Hand-over after the visit to the customer, an operator of office lobbies and exhibition halls.

They want a reception service robot with a chest screen: a friendly, human-like figure with a head and two arms that greets visitors, leads them to a desk, speaks and plays video. They will take 150 a year.

- **Size:** about 1.6 m tall and at most 55 kg. It must turn on the spot in a 650 mm aisle.
- **Route:** the halls already have 30 mm magnetic guide tape and 125 kHz floor cards (85.6 x 54 mm). Guiding speed is at least 0.35 m/s. Floors are indoor and dry, with sills up to 3 mm and slopes up to 2%. It must pause for people and luggage on any side.
- **Screen:** their content is made for a 10.1 inch, 16:9 touch panel, centred 1,150 to 1,450 mm above the floor. A 10 N press anywhere on it must not rock the robot.
- **Gestures:** each arm rises forward at least 80 degrees within 3 s, and the head turns at least 50 degrees each way. A swinging arm that meets someone must give way below 20 N at its tip.
- **Rough handling:** visitors pull at whatever looks like a handle. Such places must take a 200 N jerk in any direction. The robot must stand a 10 degree tilt any way round, the usual stability test, and a 150 N pull on its charging lead.
- **Energy:** 10 hours on a charge at a mean 50 W, and recharged within 9 hours overnight.
- **Stopping:** one button stops all motion but leaves the screen on. The robot stays put without power, yet staff must be able to free it and push it away.
- **Service:** battery and control electronics come out through one opening, with the robot standing.

Processes and suppliers are open.

**Design reasoning**

**A tall figure on a small footprint**

The aisle and the tilt test pull against each other. A figure 1.6 m tall wants a wide base, but everything must turn inside 650 mm. At 48 kg the weight is 471 N, so heavy things go low: steel chassis, motors, and the battery just above them.

I put two driven 130 mm wheels on the middle axis, 382 mm apart, with a castor ahead and one behind. Driven wheels 100 mm behind the middle, with one castor in front, would be simpler. But the skirt's front edge, 228 mm from the middle, would then sweep a radius of 328 mm, a 656 mm circle. With the axle in the middle the widest points are the arms' outer loops, and the circle is 556 mm.

The price is a diamond of support. With the castors trailing at their worst, its edges lie only about 100 mm from the middle.

**Four contacts on an uneven floor**

With both castors rigid, a sill under one of them would lift the drive wheels. With both sprung, the robot would nod forward at every stop. So the front castor is rigid and the rear one trails on a sprung 5 mm steel plate.

A 3 mm sill under the front castor, 123 mm ahead of the axle, pushes the rear one up by 3 x 165/123 = 4.0 mm. It has 5.9 mm (213 mm x tan 1.6°). Two springs of 47 N hold the plate on its lower stop, so a light touch on the screen moves nothing.

**Drive and brakes**

The hardest moment is the wheels climbing a 3 mm sill. The edge lies 19.5 mm ahead of the axle, so 471 N asks 9.2 N m, or 4.6 N m per wheel. A 60 W brushless motor gives 0.19 N m, and its 50:1 gearhead about 8 N m after losses. At 3,000 rpm the wheel turns at 60 rpm, which is 0.41 m/s.

A spring-applied brake of 0.1 N m on each motor holds 5 N m at the wheel, where a 2% slope asks 0.3. A pull knob in the back frees both brakes through one Bowden cable, without power.

A dead stop from 0.41 m/s leaves 0.084 J per kilogram. Lifting the centre of mass, estimated 491 mm high, over the front castor, 123 mm ahead, takes 0.15 J, and 0.13 J down a 2% slope, so an emergency stop doesn't throw the robot over.

**A steel column inside a soft skin**

Shells could carry the load, but 3 mm nylon grows with damp and would carry the shoulders with it. Instead two 25 x 25 x 3 mm steel tubes, 1,024 mm long, are welded to an 8 mm bridge, two channels and a top plate. A 200 N jerk at the loops, 940 mm above the bridge, gives 188 N m on two sections of 1,735 mm³ each: about 60 MPa with the screw holes, where S235 yields at 235.

The leg shells stand on the base plate and only locate on the channels. Legs, arms and head are nearly closed bodies. The shins turn in to a flange at both ends, so no one-piece injection core could leave them. They are rotomoulded in PA6. Skirt, door and both torso halves are open shapes with draft, so they are vacuum formed in ABS. Both processes suit 150 sets a year. Small pieces that follow the curved skins are printed in PA12.

**Shoulders that give way**

A worm gearmotor of 7 rpm turns each arm at 42 degrees per second and holds it without a brake. A level arm asks an estimated 1.6 N m, and the slip clutch passes 6. At the tip, 536 mm from the shoulder, a push against clutch and weight together needs (6 + 1.6)/0.536 = 14 N.

People will grab an arm, so I give the hand a place to go: a bowed 15 x 1 mm stainless tube on the outside, with its middle 193 mm under the shoulder. Mid-loop, 200 N over 251 mm between screws gives 12.5 N m, which is 87 MPa. Glued saddles would take such a jerk in peel, so a solid end is welded into each tube end and an M6 screw pulls it down from the arm's inner side.

At the shoulder a slanting jerk is the worst, 230 mm off the outer bearing. Its 46 N m make 270 MPa in the 12 mm shaft of 42CrMo4, and up to 1.9 kN on a 6001 bearing at 26 mm spacing. A pin in a slot of the 5 mm steel shoulder beam is the hard stop, 6 degrees beyond each end of the range.

**Head and screen**

The head turns 60 degrees each way on a hollow spindle in two 6805 bearings. A 2 N m servo drives it through 60:30 gears. The 17 mm bore passes the leads of camera and eye lights, with slack to twist.

The screen is centred at 1,303 mm and leans back 13 degrees toward a standing reader. Touch glass is bonded to the front shell. The panel behind it hangs from the shoulder beam on slotted holes that set the gasket's squeeze.

**Seeing all round**

The tape sensor hangs 25 mm above the floor, ahead of the axle, and the card reader behind it. Six pairs of ultrasonic transducers ring the skirt, with one pair at the waist. The skirt leans back, so printed seats turn the low beams down to near level.

**Power and wiring**

A 25.9 V, 20 Ah lithium pack holds 518 Wh. One relay feeds the logic, and a second one feeds everything that moves. The stop button opens only the second: the brakes close and the screen stays on. The charge socket sits 232 mm high, where a tug has little leverage.

One loom runs up the column through grommets and is tied at each. Controller, drivers and fuses sit on a deck that is wired on the bench. It parts from the robot at four latched plugs and the battery's plug.

**Assembly and service**

Chassis first, then column and frame wiring while all is bare. The leg shells drop over the column. Shoulders, screen and head arrive as one unit, followed by chest, back and arms. Deck and battery go in last through the calf door. To change the pack, staff undo four door screws, two clamp screws and its plugs.

**Check against the brief**

- **Size and mass:** met, at 1.6 m, 48 kg of 55 (the changes asked for here must stay within the other 7) and a 556 mm turning circle with the arms hanging, or 600 mm with the rim asked for below; a raised arm needs more room.
- **Speed, sills and slopes:** met, at 0.41 m/s and 4.0 of 5.9 mm travel. A 2% change of slope takes 3.3 mm, so a sill right at such a change, 7.3 mm together, is too much. The customer must say whether a route has one; if so, the travel must grow to 8 mm, and the rim asked for below then guards the tilt.
- **Tape, cards and obstacle pause:** tape and cards provided for, the pause missed straight to the sides, where no sonar pair points. Each side must get a pair, and the sonar controller 18 channels instead of 14; all to be tested on site, above all the sides.
- **Screen:** size and height met. A 10 N press at its upper edge is 13.7 N m, where the rear spring should yield at about 15. That is too thin: with the castor swung forward, the springs alone give 94 N x 184/171 x 0.123 m = 12.4 N m. Stiffer ones must go in; to be tested.
- **Gestures:** met, at 90 degrees for the arm (80 of them in 1.9 s) and 60 degrees each way for the head. Giving way at 14 N depends on the clutch's setting; to be tested.
- **200 N jerk on the loops:** to be tested. Tube, shaft, bearings and column hold by calculation; the arm's plastic walls need real jerks.
- **10 degree tilt:** to be tested. I estimate 10.4 degrees to the rear with the spring run out, which is a thin margin, so the rim must secure it.
- **Charging lead:** to be tested, estimated at 170 N.
- **Energy:** 518 Wh / 50 W = 10.4 hours, met with a new pack; an aged one will fall short. Charging at 3 A takes 6.7 hours plus the tail, about 7.5; to be tested. To give 10 hours until it has aged to 80%, the pack must start with 500 / 0.8 = 625 Wh, charged at 4 A.
- **Stop, parking and release:** met, with 5 N m of brake against 0.3 at each wheel; the push that it takes to roll the robot against its freed gearheads is to be tested.
- **Service through one opening:** met for the battery and for the deck with controller, drivers, relays and fuses. The sonar controller and the remote receiver stay on the frame, but they face the door on two screws each, and even the larger, 90 x 48 mm, passes the 212 x 176 mm window. The screws lie up to 40 mm outside the window's edge, so reaching them with a short key is to be tried.

Three weak spots remain. A steady pull on a loop, about 1.15 m high, tips the robot at 471 N x 0.1 m / 1.15 m = 41 N. A child can pull that hard, so a stiff rim must catch the robot, 0.30 m out all round, clear of the sills but touching down within 5 degrees of lean. The centre of mass has then moved out by 0.04 m, and the robot stands 471 N x 0.26 m / 1.15 m = 106 N. The usual test pull, a fifth of its weight or 94 N, also acts at 1.5 m, where it stands only 82 N; if the customer's test pulls there, the rim's reach and gap must be worked out anew. A 200 N jerk tips the robot if it lasts. The customer must say how long it does, and the rim be worked out for that and tested. None of the changes asked for here is in the model below yet; its release waits for all of them. A 200 N sideways jerk at an arm's tip, not on the loop, puts 4.1 kN on each shoulder bearing, above its static rating of about 2.4. It also makes 632 MPa in the 12 mm shaft before its keyway, close to the yield of about 750. A 15 mm shaft on combined needle and ball bearings, which carry that load, must replace shaft and 6001s. The same jerk puts 113 N m on the shoulder beam's 76 x 5 mm ears, about 360 MPa, so the beam must be of S500MC, which yields at 500. Fore or aft, the stop pin takes (107 - 6)/0.031 = 3.3 kN, too much for its short seat in aluminium: a thicker pin in a steel hub is needed. And the short spring travel that protects the tilt margin rules out steep ramps.

design.py (build123d, millimetres) builds the pieces and their assembly, and ends with product, the parts list, where each made piece names the folder of its shop programs. Its other words: bodies: what moves as one, the first standing still; joins: how the copies of a body hold; joints: a tree, each at 0 in the pose drawn; stops: copies that meet at the end of a range; couples: gears, screws, belts and cables; rolls: how it runs on the floor; springs: their two ends; cables: drawn only; order: each copy with the way it comes from, and how far; show: about six seconds of the product at work; along: threaded on before the wire is fixed; yearly: how many are made in a year; spec: the ratings, loads, sizes and flows of such a product; drives: what moves each axis; tools: tool points with their payload. Part 1 of 5:

FILE: design.py
"""Reception robot with a chest screen. It faces -y; its left side is +x."""

import math
from functools import cache

from build123d import *


SIDES = (1, -1)


def corners(x, y):
    return [(a * x, b * y) for a in SIDES for b in SIDES]


def on_circle(radius, *degrees):
    return [(radius * math.cos(math.radians(a)), radius * math.sin(math.radians(a))) for a in degrees]


# ---------------------------------------------------------------- axes
WHEEL_D, WHEEL_W, TRACK = 130, 34, 382
AXLE_Z = WHEEL_D / 2
CASTOR_Y, CASTOR_TRAIL = 144, 21
UPPER_Y = -11  # plane of the shoulder and neck axes, and of the torso's seam
SHOULDER_Z = 1341
ARM_RANGE, NECK_RANGE = (-20, 90), (-60, 60)  # back to forward, right to left

# ---------------------------------------------------------------- skin
WALL, FORMED_WALL, BOND = 3, 2.5, 0.2
VALLEY_W = 45  # half width of the valley between the legs
# Rows of the legs: z, half width, half depth, fullness (2 is an ellipse), depth of the valley
SHIN = ((40, 226, 230, 2.1, 0), (80, 224, 209, 2.15, 0), (120, 220, 188, 2.3, 0), (160, 211, 164, 2.6, 2), (200, 204, 144, 2.8, 6), (268, 199, 122, 3.2, 15),
        (320, 197, 111, 3.5, 21), (370, 196, 105, 3.7, 26), (420, 196, 105, 3.9, 31), (470, 198, 107, 4, 36), (515, 195, 105, 4.1, 39), (560, 187, 98, 4.2, 40), (600, 178, 91, 4.3, 37))
THIGH = ((575, 173, 87, 4.4, 37), (650, 176, 94, 4.5, 41), (720, 177, 101, 4.5, 46), (800, 178, 103, 4.5, 48), (840, 174, 102, 4.3, 47), (865, 163, 97, 4, 43), (895, 143, 88, 3.6, 36))
SKIRT_Z, SHIN_Z, KNEE_Z, THIGH_Z, HIP_Z = 52, 99, 587, 588, 884
SKIRT_GAP, BEAD_ZS, BEAD_X = 1.5, (108, 119), 45  # a bead of elastic adhesive on each side takes up the scatter and growth of both shells
SKIRT_EDGE = ((0, 103), (5, 103), (10, 121), (14, 146), (23, 174), (33, 188), (43, 193), (55, 186), (64, 168), (69, 147), (74, 128), (81, 123), (90, 122))  # degrees from the front, z
CUFF_EDGE = ((0, 403), (29, 417), (71, 458), (102, 484), (133, 494), (166, 489), (199, 473), (215, 463))  # x, z
CUFF_SEAM_R, LEG_R = 2, 6  # the seam under the knee cuff is a round groove, moulded in the shins
ANKLE_X, ANKLE_Z, ANKLE_D, ANKLE_DOME_D = 212, 191, 72, 46
# Rows of the hips and of the torso, which meet in a crease at the waist: z, half width, front y, back y, fullness
HIPS = ((770, 160, -90, 84, 2.6), (800, 163, -104, 96, 2.6), (845, 166, -121, 114, 2.6), (890, 164, -129, 128, 2.6), (930, 153, -123, 124, 2.6), (962, 137, -111, 112, 2.6), (990, 115, -93, 94, 2.6), (1010, 96, -77, 77, 2.6))
TORSO = ((960, 115, -94, 95, 2.6), (1020, 112, -93, 94, 2.5), (1060, 110, -92, 93, 2.5), (1110, 111, -93, 92, 2.4), (1155, 116, -99, 92, 2.3), (1200, 128, -108, 93, 2.3), (1240, 147, -112, 93, 2.7),
         (1285, 163, -108, 93, 3.4), (1335, 171, -99, 91, 3.8), (1370, 171, -90, 83, 3.8), (1390, 163, -80, 72, 3.6), (1401, 137, -73, 61, 3), (1408, 84, -67, 48, 2.3))
TORSO_TOP, CHEST_X, DRAFT, SEAM = 1407, 160, 3, 0.6  # flat under the head, the flats that the arms run on, their draft, the gap between the halves
COLLAR_D, COLLAR_TOP = 122, 1410
FRONT_HEM = ((0, 788), (25, 797), (56, 823), (88, 846), (118, 866), (145, 877), (175, 880))  # x, z
BACK_HEM = ((0, 830), (30, 834), (60, 845), (90, 860), (120, 872), (145, 878), (175, 880))
SCREEN_W, SCREEN_H, SCREEN_Y, SCREEN_Z, SCREEN_TILT = 236, 141, -119, 1303, 13
GLASS_T, GASKET_T = 2, 1
HOOD_W, HOOD_H, HOOD_R = 246, 153, 4
HOOD_FACE = GLASS_T + BOND  # behind the front of the glass
HOOD_FOOT = (-35, 253, 1213, 1386)  # y, width, lower and upper z where the hood starts inside the chest
# Rows of the left arm: z, inner x, outer x, front y, back y, fullness
ARM = ((805, 210, 227, -15, 5, 2), (812, 202, 234, -26, 15, 2), (825, 191, 241, -37, 28, 2.1), (850, 180, 246, -47, 44, 2.2), (900, 168, 255, -54, 61, 2.2), (950, 156, 253, -53, 68, 2.2),
       (1000, 151, 241, -42, 68, 2.2), (1030, 153, 228, -31, 60, 2.2), (1056, 156, 216, -18, 48, 2.2), (1072, 158, 211, -12, 42, 2.2), (1100, 158, 210, -16, 41, 2.2), (1150, 158, 208, -23, 38, 2.2),
       (1200, 158, 208, -30, 36, 2.2), (1240, 159, 214, -38, 36, 2.3), (1265, 163, 219, -45, 36, 2.4), (1290, 166, 218, -51, 35, 2.5), (1325, 168, 211, -51, 31, 2.5))
FACET_R, FACET_CROWN, FACET_ZS = 430, (249.5, 4, 895), (840, 1050)  # the oval face on the outside of the forearm
PAULDRON = ((1240, 147, 222, -47, 41, 2.6), (1280, 141, 224, -54, 42, 2.6), (1310, 135, 223, -59, 41, 2.6), (1340, 129, 219, -58, 38, 2.5), (1360, 129, 211, -52, 31, 2.4),
            (1376, 134, 197, -42, 21, 2.2), (1386, 144, 181, -28, 6, 2), (1390, 155, 167, -17, -5, 2))
PAULDRON_EDGE = ((0, 1256), (20, 1257), (46, 1264), (68, 1288), (92, 1305), (180, 1305))  # degrees from the outside, z
PAULDRON_MIDDLE, PAULDRON_REACH, PAULDRON_BEVEL = (188, -8), (36, 49), 1.2
ARM_X = CHEST_X + 5.5  # the arm's flat, with its running gap
CAP_SEATS = ((223, UPPER_Y, SHOULDER_Z), (252, 1, 933))  # shoulder and forearm
CAP_D, CAP_SEAT_D, CAP_HOLE, ARM_CAP_HOLE = 19, 26, 16, 16.5
CAP_RING, CAP_GROOVE = (14, 1.5), (2, 4)  # the O-ring that holds a shoulder cap: bore, cord; its groove, from and to
BOW_D, BOW_WALL = 15, 1
BOW_TOP, BOW_BOTTOM = Vector(238, -2, 1258), Vector(246, 14, 1038)  # where the bowed tube leaves its feet
BOW_R, BOW_TAIL, FOOT_L = 230, 8, 32
FOOT_FLARE = (15, 30, 16)  # the cone by which a foot flares from the tube's axis into the arm: its two diameters, its height
HEAD_Z, HEAD_R, HEAD_HALF, HEAD_FLOOR, CHIN_R = 1492, 107, 122, COLLAR_TOP + 3, 25
EAR_X, EAR_D, EAR_CAP_D = 131, 88, 64
EAR_FLARE = ((49, 113), (64, 92))  # radius and x of two places on the arc by which an ear flares into the head
VISOR_Z, VISOR_T = 1478, 2
VISOR = ((15, 8, 12), (34, 31, 42), (88, 31, 30))  # a quarter of the outline: x, z, corner radius
CROWN_EDGE = ((0, 1510), (27, 1518), (48, 1538), (60, 1560), (65, 1580), (67, 1620))  # x, z at the forehead
CROWN_TILT, TRIM_W, TRIM_T = 7, 6, 2
CAMERA_Z = 1528
WAIST_SONAR_Z, SKIRT_SONAR_Z, SONAR_PITCH = 1115, 80, 40
SKIRT_SONARS = (0, 42, 138, 180, 222, 318)  # pairs, degrees from the front
MIC_Z = 1387

# ---------------------------------------------------------------- fastening
CLEAR = {3: 3.4, 4: 4.5, 5: 5.5, 6: 6.6, 8: 9}  # clearance holes; a hole of the thread's own size is tapped
PITCH = {3: 0.5, 4: 0.7, 5: 0.8, 6: 1, 8: 1.25}
RIVET_NUT_HOLE, RIVET_NUT_HEAD = 7, 1
CLINCH = {3: (4.2, 6.3, 1.5), 4: (5.4, 7.9, 2)}  # self-clinching nuts: hole, body, height
LOOM_GROMMET, LEAD_GROMMET, GROMMET_LIP = (30, 24, 37), (20, 15, 25), 2  # hole, bore, flange
PLAY = 0.03  # off the shaft, where a hub slides on

# ---------------------------------------------------------------- base
BASE_D, BASE_T, BASE_Z = 394, 10, 88
BASE_TOP = BASE_Z + BASE_T
MOTOR_SLOT, WHEEL_SLOT = (27, 47), (171, 68)  # from x, half width
BASE_GROMMETS = corners(84, 116)
SHELL_SCREWS = on_circle(182, 32, 70, 110, 148, 229, 250, 290, 311)
SHIN_OPENING_D, SHIN_WHEEL_SLOT = 334, (424, 128, 12)
MOTOR_X, GEARHEAD, GEARHEAD_L, MOTOR_L, GEARHEAD_RISE = 165, 80, 43, 65, 15  # 80 mm gearhead, its shaft below its middle
BRAKE_D, BRAKE_L = 56, 26
BRAKE_X, LEVER_Z = MOTOR_X - GEARHEAD_L - MOTOR_L - BRAKE_L / 2, AXLE_Z + GEARHEAD_RISE + BRAKE_D / 2 + 5  # the pivot of a brake's release lever
LEVER_L, LEVER_W, LEVER_T, LEVER_TILT, RELEASE_PULL = 50, 12, 3, 8, 14  # one cable draws both levers together
GEARHEAD_SCREWS = [(x, y + GEARHEAD_RISE) for x, y in on_circle(47, 45, 135, 225, 315)]
GEARHEAD_PILOT, MOTOR_SHAFT, WHEEL_KEY = 34, 15, (5, 20, 3, 2.3)  # DIN 6885: width, length, depth in shaft and in hub
BRACKET_T, BRACKET_FEET = 4, [(x, y) for x in (-18, -40) for y in (62, -62)]
HUB_D, HUB_WEB, WHEEL_WASHER_T, ARM_WASHER_T = 96, 25, 4, 3
HUB_X = TRACK / 2 - WHEEL_W / 2
CASTOR_D, CASTOR_W, CASTOR_H, CASTOR_TOP, CASTOR_HOLES = 54, 27, 70, 60, 48
CASTOR_PLATE_T, SPACER_X = 8, 48
CASTOR_PLATE_TOP = CASTOR_H + CASTOR_PLATE_T
# Both wheels and the front castor are rigid. The rear castor trails on a sprung plate, which stands at its lower stop and gives 5 mm, so that a bump doesn't lift the wheels.
SWING_T, SWING_RANGE = 5, (0, 1.6)
SWING_TOP = CASTOR_H + SWING_T
SWING_WEB, SWING_PAD = (24, 84), (64, 118, 154)  # the web between the motors: half width, rear end; the pad under the springs: half width, front, back
PIVOT_X, PIVOT_Y, PIVOT_Z, PIVOT_D, PIVOT_L, PIVOT_EAR = 40, -48, 56, 10, 100, 28  # one shoulder screw runs through both ears and both bushes
PIVOT_HOLE, PIVOT_BUSH, PIVOT_FLANGE, PIVOT_PLAY, PIVOT_WASHER_T = 10.1, 14, (20, 2), 0.2, 1.6
PIVOT_BRACKET_W, PIVOT_FEET = 30, [(18, y) for y in (7, -7)]
GUIDES, GUIDE_D, GUIDE_L, GUIDE_HOLE = [(x, 136) for x in (48, -48)], 10, 50, 12
CUP_D, CUP_LIFT, CUP_THREAD = 24, 5.5, 14
SPRING_WIRE, SPRING_D, SPRING_COILS, SPRING_FREE, SPRING_FITTED = 1.8, 16, 12, 60, GUIDE_L - SWING_T  # 47 N each: the castor gives at 87 N, which leaves 240 N on the wheels
POST_D, POST_BORE, POST_L, POSTS = 20, 10, 102, corners(88, 66)
BRIDGE_Z, BRIDGE_T = BASE_TOP + POST_L, 8
BRIDGE_TOP = BRIDGE_Z + BRIDGE_T
TUBE, TUBE_WALL, UPRIGHT_X, TUBE_PLAY = 25, 3, 88, 0.4
DOOR, DOOR_Z, DOOR_WINDOW, DOOR_SCREWS = (256, 196, 14), 295, (212, 176, 8), corners(117, 70)  # in the calves; battery and deck slide straight out through it
DOOR_SINK, DOOR_GAP = FORMED_WALL + RIVET_NUT_HEAD + 0.1, 1
CHARGE_Z, CHARGE_HOLE, CHARGE_SEAT = 232, 16.5, (30, 1.5)  # the socket lies low in the door, where its lead can't pull the robot over; diameter and depth of its flat seat
BATTERY, BATTERY_PLUG, BATTERY_PLUG_AT, BATTERY_HANDLE = (140, 146, 72), (16, 8, 8), (54, 52), (84, 26, 8)
TRAY_T, TRAY_H, TRAY_PLAY = 1.5, 20, 0.4
TRAY_Z = BRIDGE_TOP + TRAY_T
PAD, PAD_SQUEEZED = (120, 20, 5), 3.5
STOP_T, STOP_W, STOP_LIP, TRAY_SCREWS = 3, 50, 18, [(x, -88) for x in (14, -14)]
CLAMP_T, CLAMP_W, CLAMP_Z = 2, 22, TRAY_Z + 33
DECK_T, DECK_Z, DECK_FRONT, DECK_BACK = 4, 326, (72, -74), (101, 80)  # half width and y of each edge
DECK_TOP = DECK_Z + DECK_T
DECK_SCREW_Z, DECK_GROMMETS = DECK_TOP + 40, [(x, 62) for x in (86, -86)]
BOARD, BOARD_CORNER, BOARD_HOLES, BOARD_Y, BOARD_LIFT = (140, 116, 1.6), 3, corners(65, 53), -12, 8
BOARD_POSTS = [(x, BOARD_Y + y) for x, y in BOARD_HOLES]
BOARD_Z = DECK_TOP + BOARD_LIFT
PLUG_PITCH = {"VH": 3.96, "Micro-Fit": 3, "XH": 2.5, "XA": 2.5, "PH": 2}
PLUGS = {  # the controller's connectors: x, y, series. Two are alike in series and ways only where their pin-outs are alike
    "supply": (-45, 51, "VH"), "motor rail": (-28, 51, "VH"), "stop": (-11, 52, "Micro-Fit"), "relay": (1, 52, "XA"), "hatch": (12, 52, "XH"), "left motor": (31, 52, "XH"), "right motor": (46, 52, "XH"),
    "left driver": (64, 20, "XA"), "right driver": (-64, 20, "XA"), "left arm": (64, -2, "XH"), "right arm": (64, -24, "XH"), "servo": (-64, -2, "XA"),
    "screen": (-48, -52, "XH"), "touch": (-30, -52, "PH"), "sonar": (-11, -52, "XH"), "tape": (8, -52, "XH"), "cards": (26, -52, "XH"), "remote": (44, -52, "PH"),
}
UNITS = {  # bought boxes with two ears, on and under the deck: x, y, z of their seat, turn, length, width, height, screw pitch, screw
    "Left driver": (45, -24, DECK_Z, 90, 76, 52, 26, 86, 4),
    "Right driver": (-45, -24, DECK_Z, 90, 76, 52, 26, 86, 4),
    "Main relay": (0, -49, DECK_Z, 90, 28, 28, 28, 38, 4),
    "Stop relay": (0, 1, DECK_Z, 90, 28, 28, 28, 38, 4),
    "Converter": (-33, 50, DECK_Z, 0, 60, 40, 24, 70, 4),
    "Terminal strip": (-42, 64, DECK_TOP, 0, 40, 20, 16, 50, 4),
    "Fuse box": (32, 64, DECK_TOP, 0, 60, 22, 22, 70, 4),
}
# A plug bracket on each upright faces the door, beside the deck's way. All wiring of the frame ends in its two sockets.
PLUG_BRACKET_T, PLUG_BRACKET_ZS = 3, (268, 306)
PLUG_Y = TUBE / 2 + PLUG_BRACKET_T  # its back
HARNESS_X, HARNESS_W, HARNESS_PITCH, HARNESS = 114, 9.6, 4.2, {"Loom": (24, 354), "Motor": (12, 291)}  # ways, z
HARNESS_FRONT, HARNESS_MOUTH, HARNESS_BACK = -12, 12, 22  # from the bracket's back: the socket's two ends, the plug's end
BRACKET_UNITS = {  # boxes that stand upright on the plug brackets
    "Sonar controller": (134, PLUG_Y, 217, 90, 70, 48, 20, 80, 4),
    "Receiver": (-146, PLUG_Y, 235, 90, 34, 20, 12, 44, 4),
    "Charge diode": (-122, PLUG_Y, 235, 90, 34, 20, 12, 44, 4),
}
BOXES = {**UNITS, **BRACKET_UNITS}
EAR_T, UNIT_PLUG = 2.5, (14, 4)  # width and height of the plugs on a box
FLOOR_POST_L, TAPE_Y, TAPE_PITCH = 45, -72, 110
FLOOR_Z = BASE_Z - FLOOR_POST_L
CARD_READER = (0, 68, FLOOR_Z, 0, 68, 44, 16, 80, 4)
SONAR_D, TRANSDUCER_D, SONAR_SEAT_HOLE = 18, 14, 20
SONAR_TILTS = (20, 10)  # the seats in the middle and in the corners of the skirt turn the beams down by this much
SEAT_L, SEAT_AXIS = 5.5, -2  # the spigot of a seat, and where its bore crosses its axis

# ---------------------------------------------------------------- column
LEG_OPENING, FORMER_PLAY = (264, 64, 5), 1
FORMER_T, FORMER_L, FORMER_H = 3, 256, 28
FORMER_TOPS = (KNEE_Z + 15, HIP_Z + 11)
KNEE_SCREWS = corners(100, 54)
TOP_Z, TOP_T, TOP_L = 1222, 6, 220
FRAME_Z = TOP_Z + TOP_T
TOUCH, TOUCH_Z = (30, 24, 10), 1075
CHEST_PLUG, CHEST_PLUG_AT = (12, 24, 26), (86, -32)
RIB_T, RIB_BAND, RIB_TONGUE, WAIST_RIB_Z, HIP_RIB_Z = 12, 18, 20, 1050, 905
RIB_INSERT_HOLE, BACK_BRACKET_T = (6, 14), 2
LINING_T, LINING_LAND, LINING_LAP, LINING_BREAK = 3, 16, 10, 1260  # strips inside the seam: bonded width, lap under the other half, z where they change halves
STAY_R, STAY_BEVEL, STAY_SCREW_Y = 54, 12, -33

# ---------------------------------------------------------------- shoulders and neck
BEAM_T, BEAM_X, BEAM_W, BEAM_TOP, BEAM_DROP = 5, 148, 76, 1379, 50
BEAM_DECK = (92, -52, 63)  # half length, front and back of the wide middle
WORM_X, WORM_BRACKET_T, WORM_BRACKET_W = 60, 5, 52
WORM_BOX, WORM_END, WORM_MOTOR_L, WORM_SHAFT = (58, 40, 33), 18, 52, 8
WORM_SCREWS = [(x, y) for x in (13, -35) for y in (15, -15)]
WORM_FOOT_SCREWS, WORM_TOP_SCREWS = [(40, y) for y in (10, -10)], [(90, y) for y in (16, -16)]
CLUTCH_X, CLUTCH_L, CLUTCH_SCREWS = 66, 31, ((11, 4.5), (13, 27))  # radius and place of each set screw
OLDHAM, OLDHAM_TONGUE = (16, 20), (6, 2.5)  # the disc lies between these; width and depth of its tongues
SHAFT_D, SHAFT_X, SHAFT_FLAT_L, ARM_KEY = 12, 89, 19, (4, 16, 2.5, 1.8)
SHAFT_THREAD_L = 12
POT_T, POT_SCREWS = 8, on_circle(10.5, 0, 180)
HOUSING_X, HOUSING_PILOT, HOUSING_FLANGE, HOUSING_SCREWS = 108, 34, (55, 8), on_circle(22.5, 45, 135, 225, 315)
ARM_BEARING, ARM_BEARING_XS = (12, 28, 8), (115, 141)  # 6001
ARM_HUB_D, ARM_HUB_T, ARM_HUB_BOSS, ARM_HUB_L, ARM_HUB_SCREWS = 74, 10, 24, 26, on_circle(25, 45, 135, 225, 315)
ARM_HUB_X = ARM_X - RIVET_NUT_HEAD - ARM_HUB_T
ARM_HUB_TIP, ARM_HUB_REACH = 21, CAP_SEATS[0][0] - ARM_HUB_X
ARM_KEY_X, ARM_HUB_SINK = ARM_HUB_X + 13, 11.2
STOP_R, STOP_PIN, STOP_PIN_L, ARM_OVERRUN, NECK_OVERRUN = 31, 6, 30, 6, 3
STOP_PIN_HOLE = STOP_PIN - 0.03
# The limit switches stand on posts and face the stop pin's tip, which comes over their sensing spots between the range's end and the stop
LIMIT_TURN, LIMIT_GAP, LIMIT_POST_L, LIMIT_L, LIMIT_T, LIMIT_SCREWS = 64, 1, 10, 30, 6, [(14, 0), (22, 0)]
LIMIT_X = BEAM_X - BEAM_T - LIMIT_POST_L
SHOULDER_HOLE, NECK_HOLE = ARM_HUB_D + 5, 108
NECK_BEARING, NECK_BEARING_ZS, NECK_PRESS = (25, 37, 7), (1352, 1374), 0.02  # 6805, in N7 seats
NECK_HOUSING_D, NECK_FLANGE_D, NECK_FLANGE_T, NECK_FLAT_Y, NECK_SCREWS = 45, 66, 6.5, 28, on_circle(28, 45, 135, 225, 315)
SPINDLE_BORE, SPINDLE_PILOT, SPINDLE_SCREWS = 17, 22, on_circle(17, 45, 135, 225, 315)
GEAR_MODULE, GEAR_BACKLASH, GEAR_TEETH, PINION_TEETH, GEAR_Z, GEAR_W = 1, 0.1, 60, 30, 1391, 8
SERVO_Y = GEAR_MODULE * (GEAR_TEETH + PINION_TEETH) / 2 + 0.2  # with room for the play of the servo on its screws
SERVO_BOX, SERVO_MID, SERVO_SPLINE, SERVO_TOP = (40.4, 20), -10.1, 5.9, 15.4
SPLINE_TEETH, SPLINE_ROOT = 25, 5.4
SPLINE_L = BEAM_TOP + SERVO_TOP - GEAR_Z
PINION_RECESS, PINION_SOCKET = 10, SPLINE_L + 0.3
SERVO_SCREWS = [(SERVO_MID + x, y) for x, y in corners(24.75, 5)]
HEAD_PLATE_D, HEAD_PLATE_T, HEAD_SCREWS, HEAD_OPENING = 102, 6, corners(23, 38), 48
HEAD_PLATE_Z = HEAD_FLOOR - RIVET_NUT_HEAD - HEAD_PLATE_T
NECK_STOP_R, NECK_STOP_D = 40, 8
LIGHT_T, CRADLE_T = 2, 3  # the aluminium sheets
EYE_X, EYE_SINK, EYE_D, EYE_HOLE = 58, 5, 32, 10
CAMERA_HOLE, CAMERA_D, MIC_D = 19, 12, 7
CAMERA_TILT = math.degrees(math.asin((CAMERA_Z - HEAD_Z) / HEAD_R))  # down from square to the forehead, so that it looks level

# ---------------------------------------------------------------- fixing of the bowed tubes
# A solid end is welded into each end of a tube. A screw from the arm's inner side draws it down, through a sleeve, the outer wall and the foot.
TUBE_END_L, TUBE_END_TIP, TUBE_END_SPIGOT, TUBE_END_VENT = 27, 10, (12.8, 6), 3  # its reach from the foot's mouth; diameter and length of its spigot
BOW_SEAM, SOCKET_PLAY = BOW_TAIL - 0.2, 0.3  # the weld lies inside the foot
BOW_SCREW_AT, BOW_SEAT = 15, 11  # from the foot's mouth: along the chord to the screw, and toward the arm to the end's flat
BOW_SCREW, BOW_SCREW_LS, BOW_THREAD_L = 6, {1: 70, -1: 90}, 7.5  # the upper and the lower screw, and how much of each lies in the thread
PEG_D, PEG_FLAT, PEG_L, SLEEVE_D, SLEEVE_L, BOW_HOLE_PLAY = 11, 4.8, 14, 20, 90, 0.5

# ---------------------------------------------------------------- chest
PANEL, PANEL_FACE = (235, 143, 5), HOOD_FACE + FORMED_WALL + GASKET_T
SCREEN_BODY, SCREEN_WINDOW = (214, 116, 26), (226, 125, 4.5)
TAIL_T, TAIL_Y, TAIL_NOTCH = 0.2, -66, (30, 5)  # the touch glass's flat tail leaves its black border here; width and depth of the hood's notch behind that border
TOUCH_CONTROLLER, TOUCH_CONTROLLER_Z, HOOD_FLOOR_L = (26, 20, 6), 1175, 34
SCREEN_SCREWS = [(x, y) for x in (100, -100) for y in (22, -25)]
CRADLE_SCREWS, SPEAKER_BRACKET_SCREWS = [(x, -41) for x in (62, -62)], [(x, 53) for x in (70, -70)]
CRADLE_SETTING = 3  # each way, to set the squeeze of the gasket
SPEAKER_Y, SPEAKERS, SPEAKER_CUT, SPEAKER_PITCH = 66, [(x, 1300) for x in (45, -45)], 61, 53
GRILLE_W, GRILLE = 4, ((-18, 30), (-9, 44), (0, 50), (9, 44), (18, 30))  # z, length of each slot
BACK_SCREWS, BACK_POST_L = [(x, 1355) for x in (45, -45)], 15
DIMPLE_Y = SPEAKER_Y + BACK_POST_L + FORMED_WALL
POCKET_Y, POCKET_DRAFT, POCKET_R = 62, 25, 6
HATCH_W, HATCH_H, HATCH_Z, HATCH_WINDOW = 56, 166, 1125, (42, 122, 6)
HATCH_SCREWS = corners(18, HATCH_Z - WAIST_RIB_Z)
BACK_BRACKET_Y, BACK_BRACKET_ZS = POCKET_Y - FORMED_WALL - BACK_BRACKET_T, (WAIST_RIB_Z, 2 * HATCH_Z - WAIST_RIB_Z)
STOP_BUTTON, MAIN_SWITCH, BRAKE_RELEASE = (38, 22.3), (-6, 23), (-42, 16.2)  # above the hatch's middle, hole


# ---------------------------------------------------------------- skin tools
UP, DOWN = (Align.CENTER, Align.CENTER, Align.MIN), (Align.CENTER, Align.CENTER, Align.MAX)


def blend(rows, at):
    """The row at a place along the first column, on curves that pass through the given rows and never overshoot them."""
    k = max(0, min(len(rows) - 2, sum(r[0] <= at for r in rows) - 1))
    rate = lambda i: [(v - u) / (rows[i + 1][0] - rows[i][0]) for u, v in zip(rows[i], rows[i + 1])]
    slope = lambda i: [2 * p * q / (p + q) if p * q > 0 else 0 for p, q in zip(rate(max(i - 1, 0)), rate(min(i, len(rows) - 2)))]
    h = rows[k + 1][0] - rows[k][0]
    t = (at - rows[k][0]) / h
    return [(1 + 2 * t) * (1 - t) ** 2 * a + t * (1 - t) ** 2 * h * p + t * t * (3 - 2 * t) * b + t * t * (t - 1) * h * q for a, b, p, q in zip(rows[k], rows[k + 1], slope(k), slope(k + 1))]


@cache
def even(rows, step):
    """Rows at even steps along the outline: a loft through uneven sections bulges."""
    run = [0]
    for a, b in zip(rows, rows[1:]):
        run.append(run[-1] + math.hypot(b[0] - a[0], max(abs(v - u) for u, v in zip(a[1:], b[1:]))))
    count, along = round(run[-1] / step), [(s, *row) for s, row in zip(run, rows)]
    return [blend(along, run[-1] * k / count)[1:] for k in range(count + 1)]


def oval(turn, fullness):
    """A point of the unit section, so many radians round from the back."""
    u, v, r = -math.sin(turn), math.cos(turn), 1.0
    for _ in range(6):
        r -= (abs(r * u) ** fullness + (r * v) ** 2 - 1) * r / (fullness * abs(r * u) ** fullness + 2 * (r * v) ** 2)
    return r * u, r * v


def leg_point(row, turn):
    z, width, depth, fullness, valley = row
    u, v = oval(turn, fullness)
    return Vector(width * u, v * (depth - valley * math.exp(-((width * u / VALLEY_W) ** 2))), z)


def torso_point(row, turn):
    z, width, front, back, fullness = row
    u, v = oval(turn, fullness)
    return Vector(width * u, UPPER_Y + v * (back - UPPER_Y if v > 0 else UPPER_Y - front), z)


def arm_point(row, turn):
    z, inner, outer, front, back, fullness = row
    u, v = oval(turn, fullness)
    return Vector((inner + outer + u * (outer - inner)) / 2, (front + back + v * (back - front)) / 2, z)


SKINS = {  # rows, section, step between sections, points on each of a section's six arcs
    "shin": (SHIN, leg_point, 20, 8),
    "thigh": (THIGH, leg_point, 20, 8),
    "hips": (HIPS, torso_point, 15, 6),
    "torso": (TORSO, torso_point, 15, 6),
    "arm": (ARM, arm_point, 12, 3),
    "pauldron": (PAULDRON, arm_point, 9, 3),
}


@cache
def skin(name, inset=0, low=0, high=1700):
    """A smooth solid through a table of rows, between two heights; with an inset, the same surface moved that far inward."""
    rows, point, step, each = SKINS[name]
    count, sections = 6 * each, []
    grid = [[point(row, math.tau * k / count) for k in range(count)] for row in even(rows, step) if low <= row[0] <= high]
    for i, ring in enumerate(grid):
        below, over = grid[max(i - 1, 0)], grid[min(i + 1, len(grid) - 1)]
        spots = [p - (ring[(k + 1) % count] - ring[k - 1]).cross(over[k] - below[k]).normalized() * inset for k, p in enumerate(ring)]
        if i in (0, len(grid) - 1):  # flat ends
            spots = [Vector(p.X, p.Y, sum(q.Z for q in spots) / count) for p in spots]
        way = lambda k: (spots[(k + 1) % count] - spots[k - 1]) * (2 / 3) - (spots[(k + 2) % count] - spots[k - 2]) / 12
        arcs = [Edge.make_spline((spots + spots)[k : k + each + 1], [way(k), way(k + each)], parameters=list(range(each + 1)), scale=False) for k in range(0, count, each)]
        sections.append(Wire(arcs))
    return Solid.make_loft(sections)


def on_skin(body, start, way):
    """The plane that touches a body where a line from start first meets it."""
    line = Axis(start, way)
    hits = [hit for face in body.faces() for hit in face.find_intersection_points(line) if (hit[0] - line.position).dot(line.direction) > 0]
    point, normal = min(hits, key=lambda hit: (hit[0] - line.position).length)
    return Plane(point, x_dir=Vector(0, 0, 1).cross(normal), z_dir=normal)


def slab(x=(-300, 300), y=(-300, 300), z=(0, 1700)):
    return Solid.make_box(x[1] - x[0], y[1] - y[0], z[1] - z[0], Plane((x[0], y[0], z[0])))


def both_sides(points):
    return [(-p[0], *p[1:]) for p in points[:0:-1]] + list(points)


def above(edge, lift=0):
    """All that lies above a seam line (x, z), from front to back; lift moves the line square to itself."""
    with BuildPart() as room:
        with BuildSketch(Plane.XZ):
            with BuildLine():
                line = Edge.make_spline([Vector(*p) for p in edge])
                points = [line @ (k / 40) + (line % (k / 40)).rotate(Axis.Z, 90) * lift for k in range(41)]
                Spline(points)
                Polyline(points[-1], (points[-1].X, 1700), (points[0].X, 1700), points[0])
            make_face()
        extrude(amount=300, both=True)
    return room.part


def beside_rim(height, radii, way):
    """A ring that lies above (1) or below (-1) a wavy rim, whose height is a function of the degrees round from the front and of the radius."""
    turns = range(0, 360, 2)
    rims = [Edge.make_spline([round_front(a) * r + (0, 0, height(a, r)) for a in turns], periodic=True, parameters=list(range(len(turns) + 1))) for r in radii]
    return Solid.extrude(Face.make_surface_from_curves(*rims), (0, 0, 200 * way))


def rounded(corners):
    """A face from corners (x, y, radius)."""
    face = Face(Wire.make_polygon([c[:2] for c in corners]))
    for x, y, r in corners:
        if r:
            face = face.fillet_2d(r, [face.vertices().sort_by_distance((x, y, 0))[0]])
    return face if face.normal_at().Z > 0 else -face


def four_ways(quarter):
    """Corners of an outline that is symmetric both ways, from those of one quarter."""
    half = list(quarter) + [(x, -y, r) for x, y, r in quarter[::-1]]
    return half + [(-x, -y, r) for x, y, r in half]


def folded(path, thickness, radius):
    """The section of a bent sheet. path is one of its faces; the metal lies to the left of it."""
    spots = [Vector(*p) for p in path]
    lefts = [(b - a).normalized().rotate(Axis.Z, 90) for a, b in zip(spots, spots[1:])]
    near, far = [], []
    for spot, a, b in zip(spots, lefts[:1] + lefts, lefts + lefts[-1:]):
        turn, other = round(a.cross(b).Z, 6), spot + (a + b) * (thickness / (1 + a.dot(b)))
        near.append((spot.X, spot.Y, turn and radius + thickness * (turn > 0)))
        far.append((other.X, other.Y, turn and radius + thickness * (turn < 0)))
    return rounded(near + far[::-1])


def lathe_section(corners):
    """The half section of a turned piece in the XZ plane, from corners (diameter, z) or (diameter, z, chamfer)."""
    spots, points = [Vector(c[0] / 2, 0, c[1]) for c in corners], []
    for k, (spot, corner) in enumerate(zip(spots, corners)):
        points += [spot + (spots[(k + n) % len(spots)] - spot).normalized() * corner[2] for n in (-1, 1)] if corner[2:] else [spot]
    return Face(Wire.make_polygon(points))


def drilled(diameter, depth):
    """A blind hole with its drill's point, down from z = 0."""
    return Solid.revolve(lathe_section([(0, 0), (diameter, 0), (diameter, -depth), (0, -depth - 0.3 * diameter)]), 360, Axis.Z)


def gear_outline(teeth):
    """Involute teeth of 20 degrees, the first on +x."""
    pitch = GEAR_MODULE * teeth / 2
    base, root, tip = pitch * math.cos(math.radians(20)), pitch - 1.25 * GEAR_MODULE, pitch + GEAR_MODULE
    involute = lambda r: math.tan(a := math.acos(min(base / r, 1))) - a
    half = lambda r: (math.pi * GEAR_MODULE / 2 - GEAR_BACKLASH) / (2 * pitch) + involute(pitch) - involute(r)
    spot = lambda r, tooth, side: Vector(r, 0).rotate(Axis.Z, math.degrees(math.tau * tooth / teeth + side * half(r)))
    edges = []
    for k in range(teeth):
        edges += [Edge.make_three_point_arc(*(spot(r, k, side) for r in (root, pitch, tip))) for side in SIDES]
        edges += [Edge.make_line(spot(tip, k, -1), spot(tip, k, 1)), Edge.make_line(spot(root, k, 1), spot(root, k + 1, -1))]
    return Face(Wire(edges))


def serration(play=0):
    """Corners of the servo's spline."""
    return [on_circle((SERVO_SPLINE, SPLINE_ROOT)[k % 2] / 2 + play, 180 * k / SPLINE_TEETH)[0] for k in range(2 * SPLINE_TEETH)]


def place(point, way=(0, 0, 1), across=None):
    """The place whose z points along way."""
    return Plane(point, x_dir=across, z_dir=way).location


def round_front(degrees):
    return Vector(0, -1, 0).rotate(Axis.Z, degrees)


def skirt_edge_z(degrees):
    """Height of the skirt's scalloped edge."""
    return blend(SKIRT_EDGE, 90 - abs(degrees % 180 - 90))[1]


def pauldron_edge_z(degrees, radius, inset):
    """Height of the bevel under the pauldron's edge; an inset lifts it square to itself."""
    def bevel(turn):
        way = round_front(degrees + turn)
        reach = (abs(way.X / PAULDRON_REACH[0]) ** 2.4 + abs(way.Y / PAULDRON_REACH[1]) ** 2.4) ** (-1 / 2.4)
        return blend(PAULDRON_EDGE, abs((degrees + turn + 90) % 360 - 180))[1] - PAULDRON_BEVEL * reach

    return bevel(0) + PAULDRON_BEVEL * radius + inset * math.hypot(1, PAULDRON_BEVEL, (bevel(6) - bevel(-6)) / 8)


SCREEN = Plane((0, SCREEN_Y, SCREEN_Z), x_dir=(1, 0, 0), z_dir=Vector(0, -1, 0).rotate(Axis.X, -SCREEN_TILT))  # front of the glass
HATCH = Plane((0, POCKET_Y, HATCH_Z), x_dir=(-1, 0, 0), z_dir=(0, 1, 0))
UPPER, HEAD = Pos(0, UPPER_Y), Pos(0, UPPER_Y, HEAD_Z)


# ---------------------------------------------------------------- outer bodies; an inset gives the room inside
def shin_skin(inset):
    return skin("shin", inset, 50)


def door_outline(sizes=DOOR, grow=0):
    """Seen from the front, on y = 0."""
    width, height, radius = sizes
    return Plane.XZ * Pos(0, DOOR_Z) * rounded(four_ways([(width / 2 + grow, height / 2 + grow, radius + grow)]))


def door_recess(inset):
    """Its floor follows the calves, and its sides slope at 45 degrees"""
    def rim(depth):
        outline = door_outline(grow=DOOR_GAP + DOOR_SINK + inset * math.sqrt(2) - depth).outer_wire()
        return [calf_plane(p.X, p.Z, depth).origin for p in outline.positions([k / 160 for k in range(160)])]

    deep, high = rim(DOOR_SINK + inset + 1.5), rim(inset - 1.5)
    rims = ([Vector(p.X, 40, p.Z) for p in deep], deep, high, [Vector(p.X, 200, p.Z) for p in high])
    return Solid.make_loft([Wire(Edge.make_spline(spots, periodic=True, parameters=list(range(161)))) for spots in rims], ruled=True) - shin_skin(DOOR_SINK + inset)


def cuff_seam(inset):
    """A round cord that lies half sunk in the shins."""
    rows, edge, count = even(SHIN, SKINS["shin"][2]), both_sides(CUFF_EDGE), 120

    def spot(turn):
        z = edge[0][1]
        for _ in range(4):
            z = blend(edge, leg_point(blend(rows, z), turn).X)[1]
        return leg_point(blend(rows, z), turn)

    spots = [spot(math.tau * (k / count + 1 / 4)) for k in range(count)]
    ways = [(spots[(k + 1) % count] - spots[k - 1]) for k in range(count)]
    rings = [Wire.make_circle(CUFF_SEAM_R + inset, Plane(p, x_dir=way.cross(Vector(0, 0, 1)), z_dir=way)) for p, way in zip(spots, ways)]
    return [Solid.make_loft((rings + rings)[k : k + count // 4 + 1]) for k in range(0, count, count // 4)]


@cache
def shin_body(inset=0):
    with BuildPart() as body:
        add(shin_skin(inset) & slab(z=(SHIN_Z + inset, KNEE_Z - inset)))
        fillet(body.faces().filter_by(Plane.XY).edges(), LEG_R - inset)
        add(door_recess(inset), mode=Mode.SUBTRACT)
        for side in SIDES:  # ankle pads
            with Locations(Plane((side * (ANKLE_X - inset), 0, ANKLE_Z), z_dir=(side, 0, 0))):
                Cone(ANKLE_D / 2 + 14 - 0.6 * inset, ANKLE_D / 2 - 0.6 * inset, 28, align=DOWN)
        add(cuff_seam(inset), mode=Mode.SUBTRACT)
    return body.part


@cache
def thigh_body(inset=0):
    with BuildPart() as body:
        add(skin("thigh", inset) & slab(z=(THIGH_Z + inset, HIP_Z - inset)))
        fillet(body.faces().filter_by(Plane.XY).edges(), LEG_R - inset)
    return body.part


def hood(inset):
    y, width, low, high = HOOD_FOOT
    with BuildPart() as body:
        with BuildSketch(Plane.XZ.offset(-y)):
            with Locations((0, (low + high) / 2)):
                RectangleRounded(width - 2 * inset, high - low - 2 * inset, 2 * HOOD_R - inset)
        with BuildSketch(SCREEN.offset(-HOOD_FACE)):
            RectangleRounded(HOOD_W - 2 * inset, HOOD_H - 2 * inset, 2 * HOOD_R - inset)
        loft(ruled=True)
        if inset:
            split(bisect_by=SCREEN.offset(-HOOD_FACE - inset), keep=Keep.BOTTOM)
        fillet(body.faces().sort_by(Axis.Y)[0].edges(), HOOD_R - inset)
    return body.part


def flats(inset, top=TORSO_TOP):
    """The room between the torso's flats, which fall away both ways from the seam."""
    with BuildPart() as room:
        with BuildSketch(Plane.XZ.offset(-UPPER_Y)):
            with Locations((0, top - inset)):
                Rectangle(2 * (CHEST_X - inset), 700, align=(Align.CENTER, Align.MAX))
        extrude(amount=150, both=True, taper=DRAFT)
    return room.part


@cache
def chest_body(inset=0):
    return (skin("hips", inset) + skin("torso", inset)) & flats(inset)


def collar(inset):
    with BuildPart() as body:
        with Locations((0, UPPER_Y, COLLAR_TOP)):
            Cone(COLLAR_D / 2 + 5 - inset, COLLAR_D / 2 - inset, 16, align=DOWN, rotation=(0, 0, 45))
        add(flats(inset, COLLAR_TOP), mode=Mode.INTERSECT)
    return body.part


@cache
def front_body(inset=0):
    with BuildPart() as body:
        add(chest_body(inset))
        add(hood(inset))
        fillet(body.edges(Select.NEW), HOOD_R + inset)
        add(collar(inset))
    return body.part


@cache
def back_body(inset=0):
    """The back with its pocket for the hatch and the dimples of its two upper screws"""
    with BuildPart() as body:
        add(chest_body(inset))
        with BuildSketch(Plane.XZ.offset(inset - POCKET_Y)):
            with Locations((0, HATCH_Z)):
                RectangleRounded(HATCH_W + 4 + 1.3 * inset, HATCH_H + 4 + 1.3 * inset, 8 + 0.65 * inset)
        extrude(amount=-45, taper=-POCKET_DRAFT, mode=Mode.SUBTRACT)
        fillet([edge for edge in body.edges(Select.NEW) if edge.bounding_box().min.Y > POCKET_Y + 10], POCKET_R - inset)
        for x, z in BACK_SCREWS:
            with Locations(Plane((x, DIMPLE_Y - inset, z), z_dir=(0, 1, 0))):
                Cone(6 + 0.4 * inset, 21 + 0.4 * inset, 15, align=UP, mode=Mode.SUBTRACT)
        add(collar(inset))
    return body.part


@cache
def arm_skin(inset):
    """The arm under the pauldron, with the forearm's oval face."""
    x, y, z = FACET_CROWN
    ball = Solid.make_sphere(FACET_R - inset, Plane((x - FACET_R, y, z), x_dir=(-1, 0, 0), z_dir=(0, 0, 1)))
    return skin("arm", inset) - (slab((208, 300), (-70, 80), FACET_ZS) - ball)


@cache
def arm_body(inset=0):
    with BuildPart() as body:
        add(skin("pauldron", inset) & slab(x=(ARM_X + inset, 300)))
        with Locations(PAULDRON_MIDDLE):
            add(beside_rim(lambda a, r: pauldron_edge_z(a, r, inset), (10, 80), -1), mode=Mode.SUBTRACT)
        add(arm_skin(inset))
        for x, y, z in CAP_SEATS:
            with Locations(Plane((x - inset, y, z), z_dir=(1, 0, 0))):
                Cone(CAP_SEAT_D / 2 + 8 - inset / 2, CAP_SEAT_D / 2 - inset / 2, 16, align=DOWN)
    return body.part


@cache
def skull(inset=0):
    """The plain egg of the head, about its own centre."""
    with BuildPart() as body:
        with BuildSketch():
            Ellipse(HEAD_HALF - inset, HEAD_R - inset)
            split(bisect_by=Plane.XZ)
        revolve(axis=Axis.X)
    return body.part.rotate(Axis.X, 90)


def eye_plane(side):
    """The floor of the dish that holds an eye light."""
    x, z = side * EYE_X, VISOR_Z - HEAD_Z
    y = -math.sqrt(HEAD_R**2 * (1 - (x / HEAD_HALF) ** 2) - z**2)
    normal = Vector(x * (HEAD_R / HEAD_HALF) ** 2, y, z)
    return Plane((x, y, z), x_dir=Vector(0, 0, 1).cross(normal), z_dir=normal).offset(-EYE_SINK)


@cache
def head_body(inset=0):
    with BuildPart() as body:
        add(skull(inset))
        split(bisect_by=Plane.XY.offset(HEAD_FLOOR - HEAD_Z + inset))
        fillet(body.faces().filter_by(Plane.XY).edges(), CHIN_R - inset)
        with BuildSketch():
            with BuildLine():
                (r, x), (root_r, root_x) = EAR_FLARE
                flare = ThreePointArc((EAR_X - inset, EAR_D / 2 - 0.9 * inset), (x - 0.4 * inset, r - 0.9 * inset), (root_x - 0.7 * inset, root_r - 0.7 * inset))
                Polyline(flare @ 1, ((flare @ 1).X, 0), ((flare @ 0).X, 0), flare @ 0)
            make_face()
            mirror(about=Plane.YZ)
        revolve(axis=Axis.X)
        with Locations([eye_plane(side).offset(-inset) for side in SIDES]):  # dishes behind the visor
            Cone(EYE_D / 2 + 1 + inset / 3, EYE_D / 2 + 15 + inset / 3, 10, align=UP, mode=Mode.SUBTRACT)
    return body.part


# ---------------------------------------------------------------- where things meet the skin
def skirt_skin():
    return skin("shin", -SKIRT_GAP - FORMED_WALL, 0, 240)


def skin_plane(name, z, degrees, inset=0):
    """The plane that touches a skin at a height, so many degrees round from the front."""
    rows, point, step, _ = SKINS[name]
    rows = even(rows, step)
    spot = lambda up, along: point(blend(rows, z + up), math.radians(180 + degrees + along))
    normal = (spot(0, 0.5) - spot(0, -0.5)).cross(spot(1, 0) - spot(-1, 0)).normalized()
    return Plane(spot(0, 0) - normal * inset, x_dir=Vector(0, 0, 1).cross(normal), z_dir=normal)


def calf_plane(x, z, inset=0):
    """The plane that touches the back of the shins."""
    _, width, _, fullness, _ = blend(even(SHIN, SKINS["shin"][2]), z)
    return skin_plane("shin", z, 180 - math.degrees(math.atan2(x / width, math.sqrt(1 - abs(x / width) ** fullness))), inset)


def door_screw_planes(inset=0):
    return [calf_plane(x, DOOR_Z + z, inset) for x, z in DOOR_SCREWS]


def sonar_pair(name, z, degrees, inset=0):
    half = math.degrees(math.asin(SONAR_PITCH / 2 / blend(SKINS[name][0], z)[1]))
    return [skin_plane(name, z, degrees + side * half, inset) for side in SIDES]


SKIRT_SONAR_PLANES = [plane for degrees in SKIRT_SONARS for plane in sonar_pair("shin", SKIRT_SONAR_Z - 1, degrees, -SKIRT_GAP - FORMED_WALL)]
WAIST_SONAR_PLANES = sonar_pair("torso", WAIST_SONAR_Z, 0)
MIC_PLANE = skin_plane("torso", MIC_Z, 0)
TOUCH_PLANE, TOUCH_CONTROLLER_PLANE = (skin_plane("torso", z, 0, FORMED_WALL + 0.3) for z in (TOUCH_Z, TOUCH_CONTROLLER_Z))
CHARGE_PLANE = calf_plane(0, CHARGE_Z, CHARGE_SEAT[1])
SONAR_SEATS = [[plane for plane in SKIRT_SONAR_PLANES if (abs(plane.origin.X) < SONAR_PITCH) == middle] for middle in (True, False)]


def aimed(plane, tilt):
    """On the axis of a seat's bore, which leans down from square to the shell."""
    return Plane(plane.location * Pos(0, 0, SEAT_AXIS) * Rot(tilt, 0, 0))

SONAR_BEAMS = [aimed(plane, tilt) for planes, tilt in zip(SONAR_SEATS, SONAR_TILTS) for plane in planes]


def camera_plane():
    way = Vector(0, -math.sqrt(HEAD_R**2 - (CAMERA_Z - HEAD_Z) ** 2), CAMERA_Z - HEAD_Z)
    return Plane(way, x_dir=(1, 0, 0), z_dir=way)


def wheel_plane(side, x):
    """On the wheels' axis: z outward, y up."""
    return Plane((side * x, 0, AXLE_Z), x_dir=(0, side, 0), z_dir=(side, 0, 0))


def housing_plane(side, x):
    """On a shoulder's axis: z outward, x up."""
    return Plane((side * x, UPPER_Y, SHOULDER_Z), x_dir=(0, 0, 1), z_dir=(side, 0, 0))


def shoulder_plane(side, x):
    """On a shoulder's axis: z outward, x toward the stop pin, which hangs plumb in the middle of the arm's range."""
    return Plane((side * x, UPPER_Y, SHOULDER_Z), x_dir=Vector(0, 0, -1).rotate(Axis.X, sum(ARM_RANGE) / 2), z_dir=(side, 0, 0))


BOW_CHORD = (BOW_TOP - BOW_BOTTOM).length
BOW_HALF = math.degrees(math.asin(BOW_CHORD / 2 / BOW_R))
BOW_ALONG = (BOW_TOP - BOW_BOTTOM).normalized()
BOW_OUT = (Vector(1, 0, 0) - BOW_ALONG * BOW_ALONG.X).normalized()


def foot_plane(end):
    """The mouth of the upper (1) or lower (-1) foot of the left tube; z runs on into the arm, x points away from it."""
    way = BOW_ALONG * end * math.cos(math.radians(BOW_HALF)) - BOW_OUT * math.sin(math.radians(BOW_HALF))
    return Plane(BOW_TOP if end > 0 else BOW_BOTTOM, x_dir=BOW_OUT - way * way.dot(BOW_OUT), z_dir=way)


def bow_plane(side):
    out, along, middle = (Vector(side * v.X, v.Y, v.Z) for v in (BOW_OUT, BOW_ALONG, (BOW_TOP + BOW_BOTTOM) / 2))
    return Plane(middle, x_dir=out, z_dir=out.cross(along))


TUBE_END_FLAT = Plane(Vector(-BOW_SEAT, 0, BOW_SCREW_AT).rotate(Axis.Y, BOW_HALF), x_dir=(0, 1, 0), z_dir=Vector(-1, 0, 0).rotate(Axis.Y, BOW_HALF))


def peg_plane(end):
    """On the flat of a tube's end; z runs along the screw, across the left arm."""
    return Plane(foot_plane(end).location * TUBE_END_FLAT.location)


def bow_screw_plane(end):
    """The top of the screw's head, flush with the arm's inner side."""
    return peg_plane(end).offset(BOW_SCREW_LS[end] - BOW_THREAD_L)


def on_side(plane, side):
    """A plane of the left arm, or its like on the right."""
    origin, across, way = (Vector(side * v.X, v.Y, v.Z) for v in (plane.origin, plane.x_dir, plane.z_dir))
    return Plane(origin, x_dir=across, z_dir=way)


# ---------------------------------------------------------------- shells
def make_skirt():
    with BuildPart() as skirt:
        add(skirt_skin() - beside_rim(lambda a, _: skirt_edge_z(a), (100, 250), 1))
        split(bisect_by=Plane.XY.offset(SKIRT_Z))
        add(skin("shin", -SKIRT_GAP, 0, 260), mode=Mode.SUBTRACT)
        with Locations(SKIRT_SONAR_PLANES):
            Cylinder(SONAR_SEAT_HOLE / 2, 12, mode=Mode.SUBTRACT)
    return skirt.part


def make_skirt_bead():
    """Laid on the shins, and squeezed flat as the skirt comes down"""
    with BuildPart() as bead:
        add(skin("shin", 0.1 - SKIRT_GAP, 50, 170) & slab(x=(BEAD_X, 300), z=BEAD_ZS))
        add(skin("shin", -0.1, 50, 170), mode=Mode.SUBTRACT)
    return bead.part


def leg_opening():
    with BuildSketch() as opening:
        RectangleRounded(*LEG_OPENING)
    return opening.face()


def shin_opening():
    with BuildSketch() as opening:
        Circle(SHIN_OPENING_D / 2)
        RectangleRounded(*SHIN_WHEEL_SLOT)
        fillet([v for v in opening.vertices() if abs(v.X) < SHIN_OPENING_D / 2], 10)
    return opening.face()


def make_shin_shell():
    with BuildPart() as shell:
        add(shin_body())
        for z, opening in ((SHIN_Z, shin_opening()), (KNEE_Z, leg_opening())):  # each end keeps a flange
            extrude(Pos(0, 0, z) * opening, WALL + 1, both=True, mode=Mode.SUBTRACT)
        add(shin_body(WALL), mode=Mode.SUBTRACT)
        with Locations([(x, y, SHIN_Z) for x, y in SHELL_SCREWS]):
            Cylinder(RIVET_NUT_HOLE / 2, 2 * WALL + 1, mode=Mode.SUBTRACT)
        with Locations([(x, y, KNEE_Z) for x, y in KNEE_SCREWS]):
            Cylinder(CLEAR[6] / 2, 2 * WALL + 1, mode=Mode.SUBTRACT)
        with Locations([Plane((side * ANKLE_X, 0, ANKLE_Z), z_dir=(1, 0, 0)) for side in SIDES]):
            Cylinder(CAP_HOLE / 2, 2 * WALL + 1, mode=Mode.SUBTRACT)
        extrude(door_outline(DOOR_WINDOW).moved(Pos(0, 40)), 130, dir=(0, 1, 0), mode=Mode.SUBTRACT)
        with Locations(door_screw_planes(DOOR_SINK)):
            Cylinder(RIVET_NUT_HOLE / 2, 2 * WALL + 2, mode=Mode.SUBTRACT)
    return shell.part


def door_body(inset=0):
    """The calves, with the flat seat of the charge socket."""
    with BuildPart() as body:
        add(shin_skin(inset))
        with Locations(CHARGE_PLANE.offset(-inset)):
            Cone(CHARGE_SEAT[0] / 2 + 0.3 * inset, CHARGE_SEAT[0] / 2 + 15 + 0.3 * inset, 10, align=UP, mode=Mode.SUBTRACT)
    return body.part


def make_service_door():
    """Flush in the calves"""
    with BuildPart() as door:
        extrude(door_outline(), 200, dir=(0, 1, 0))
        add(door_body(), mode=Mode.INTERSECT)
        add(door_body(FORMED_WALL), mode=Mode.SUBTRACT)
        with Locations(door_screw_planes()):
            Cylinder(CLEAR[6] / 2, 12, mode=Mode.SUBTRACT)
        with Locations(CHARGE_PLANE):
            Cylinder(CHARGE_HOLE / 2, 12, mode=Mode.SUBTRACT)
    return door.part


def make_thigh_shell():
    with BuildPart() as shell:
        add(thigh_body())
        extrude(Pos(0, 0, THIGH_Z) * leg_opening(), HIP_Z - THIGH_Z, mode=Mode.SUBTRACT)  # each end keeps a flange
        add(thigh_body(WALL), mode=Mode.SUBTRACT)
        with Locations([(x, y, THIGH_Z) for x, y in KNEE_SCREWS]):
            Cylinder(RIVET_NUT_HOLE / 2, 2 * WALL + 1, mode=Mode.SUBTRACT)
    return shell.part


def torso_half(body, side, hem):
    """What both halves of the torso share: the wall, the hem, and half of the holes for neck and shoulders."""
    with BuildPart() as half:
        add(body() & slab(y=sorted((UPPER_Y + side * SEAM / 2, side * 300))) & above(both_sides(hem)))
        add(body(FORMED_WALL), mode=Mode.SUBTRACT)
        with Locations((0, UPPER_Y, COLLAR_TOP)):
            Cylinder(NECK_HOLE / 2, 16, mode=Mode.SUBTRACT)
        with Locations([shoulder_plane(s, CHEST_X) for s in SIDES]):
            Cylinder(SHOULDER_HOLE / 2, 16, mode=Mode.SUBTRACT)
    return half.part


def screen_window():
    """The window in the hood, seen from the front, with the notch for the touch glass's tail."""
    middle = SCREEN.from_local_coords((0, 0, -HOOD_FACE - FORMED_WALL / 2))
    with BuildSketch(Plane.XZ.offset(-middle.Y)) as window:
        with Locations((0, middle.Z)):
            RectangleRounded(*SCREEN_WINDOW)
        with Locations((0, middle.Z - SCREEN_WINDOW[1] / 2)):
            RectangleRounded(TAIL_NOTCH[0], 2 * TAIL_NOTCH[1], SCREEN_WINDOW[2])
    return window.sketch


def make_front_torso():
    with BuildPart() as shell:
        add(torso_half(front_body, -1, FRONT_HEM))
        extrude(screen_window(), 18, both=True, mode=Mode.SUBTRACT)
        with Locations(WAIST_SONAR_PLANES):
            Cylinder(SONAR_D / 2, 12, mode=Mode.SUBTRACT)
        with Locations(MIC_PLANE):
            Cylinder(MIC_D / 2, 12, mode=Mode.SUBTRACT)
    return shell.part


def make_rear_torso():
    with BuildPart() as shell:
        add(torso_half(back_body, 1, BACK_HEM))
        with BuildSketch(Plane.XZ.offset(10 - POCKET_Y)):
            with Locations((0, HATCH_Z)):
                RectangleRounded(*HATCH_WINDOW)
            with Locations([(x, HATCH_Z + z) for x, z in HATCH_SCREWS] + BACK_SCREWS):
                Circle(CLEAR[4] / 2)
            for z, length in GRILLE:
                with Locations([(x, middle + z) for x, middle in SPEAKERS]):
                    SlotOverall(length, GRILLE_W)
        extrude(amount=-60, mode=Mode.SUBTRACT)
    return shell.part


def arm_holes():
    """Plane and diameter of each hole in the left arm."""
    flat = shoulder_plane(1, ARM_X).reverse()
    holes = [(flat, ARM_HUB_BOSS + 0.5)] + [(flat.shift_origin(flat.from_local_coords(p)), RIVET_NUT_HOLE) for p in ARM_HUB_SCREWS]
    holes += [(Plane(seat, z_dir=(1, 0, 0)), d) for seat, d in zip(CAP_SEATS, (ARM_HUB_TIP + 0.2, ARM_CAP_HOLE))]
    return holes


def bow_holes():
    """Likewise, for the feet's pegs in the outer wall and the sleeves in the inner one"""
    return [hole for end in SIDES for hole in ((peg_plane(end).reverse(), PEG_D + BOW_HOLE_PLAY), (bow_screw_plane(end), SLEEVE_D + BOW_HOLE_PLAY))]


@cache
def make_left_arm():
    with BuildPart() as arm:
        add(arm_body())
        for plane, diameter in arm_holes():
            with Locations(plane):
                Cylinder(diameter / 2, 8, mode=Mode.SUBTRACT)
        for plane, diameter in bow_holes():
            with Locations(plane):
                Cylinder(diameter / 2, 2 * PEG_L, mode=Mode.SUBTRACT)
        add(arm_body(WALL), mode=Mode.SUBTRACT)
    return arm.part


def make_right_arm():
    with BuildPart() as arm:
        add(mirror(make_left_arm(), Plane.YZ, mode=Mode.PRIVATE))
    return arm.part


def tube_end_blank(play=0):
    """As turned, from the foot's mouth along z: a spigot in the tube, a collar for the weld, and a tapered nose."""
    spigot, start = TUBE_END_SPIGOT[0], BOW_SEAM - TUBE_END_SPIGOT[1]
    return turned((0, start), (spigot, start, 0.5), (spigot, BOW_SEAM), (BOW_D + play, BOW_SEAM), (BOW_D + play, BOW_TAIL + 2), (TUBE_END_TIP + play, TUBE_END_L + play), (0, TUBE_END_L + play))


def tube_end_body(play=0):
    with BuildPart() as body:
        add(tube_end_blank(play))
        split(bisect_by=TUBE_END_FLAT, keep=Keep.BOTTOM)
    return body.part


def make_tube_end():
    """Its flat lies along the tube's chord and is tapped for the screw. The hole on its axis vents the tube during welding"""
    with BuildPart() as piece:
        add(tube_end_body())
        with Locations(TUBE_END_FLAT):
            Hole(BOW_SCREW / 2)
        Cylinder(TUBE_END_VENT / 2, BOW_SCREW_AT / math.cos(math.radians(BOW_HALF)), align=UP, mode=Mode.SUBTRACT)
    return piece.part


def peg_outline(play=0):
    """Its flat clocks the sleeve."""
    with BuildSketch() as outline:
        Circle((PEG_D + play) / 2)
        split(bisect_by=Plane.YZ.offset(PEG_FLAT + play / 2), keep=Keep.BOTTOM)
    return outline.face()


def skin_at_foot(end, inset):
    return skin("pauldron", inset) if end > 0 else arm_skin(inset)


@cache
def bow_foot(end, side):
    """A socket for the tube's end, with a saddle that the screw clamps on the arm and a hollow peg that places it."""
    narrow, wide, high = FOOT_FLARE
    with BuildPart() as foot:
        with Locations(foot_plane(end)):
            Cylinder(BOW_D / 2 + 2, BOW_TAIL + 2, align=UP)
        with Locations(foot_plane(end).offset(BOW_TAIL + 2)):
            Cone(BOW_D / 2 + 2, TUBE_END_TIP / 2 + 1, FOOT_L - BOW_TAIL - 2, align=UP)
        with Locations(peg_plane(end).offset(BOW_SCREW_AT * math.tan(math.radians(BOW_HALF)) - BOW_SEAT)):
            Cone(narrow / 2, wide / 2, high, align=UP)
        add(skin_at_foot(end, -BOND), mode=Mode.SUBTRACT)
        extrude(peg_plane(end) * peg_outline(), PEG_L)
        chamfer(foot.faces().sort_by(Axis(peg_plane(end).location))[-1].edges(), 0.5)
        with Locations(foot_plane(end)):
            Cylinder((BOW_D + SOCKET_PLAY) / 2, BOW_TAIL, align=UP, mode=Mode.SUBTRACT)
            add(tube_end_body(SOCKET_PLAY), mode=Mode.SUBTRACT)
        with Locations(peg_plane(end)):
            Cylinder(CLEAR[BOW_SCREW] / 2, PEG_L, align=UP, mode=Mode.SUBTRACT)
    return foot.part if side > 0 else mirror(foot.part, Plane.YZ)


def make_left_upper_foot():
    return bow_foot(1, 1)


def make_left_lower_foot():
    return bow_foot(-1, 1)


def make_right_upper_foot():
    return bow_foot(1, -1)


def make_right_lower_foot():
    return bow_foot(-1, -1)
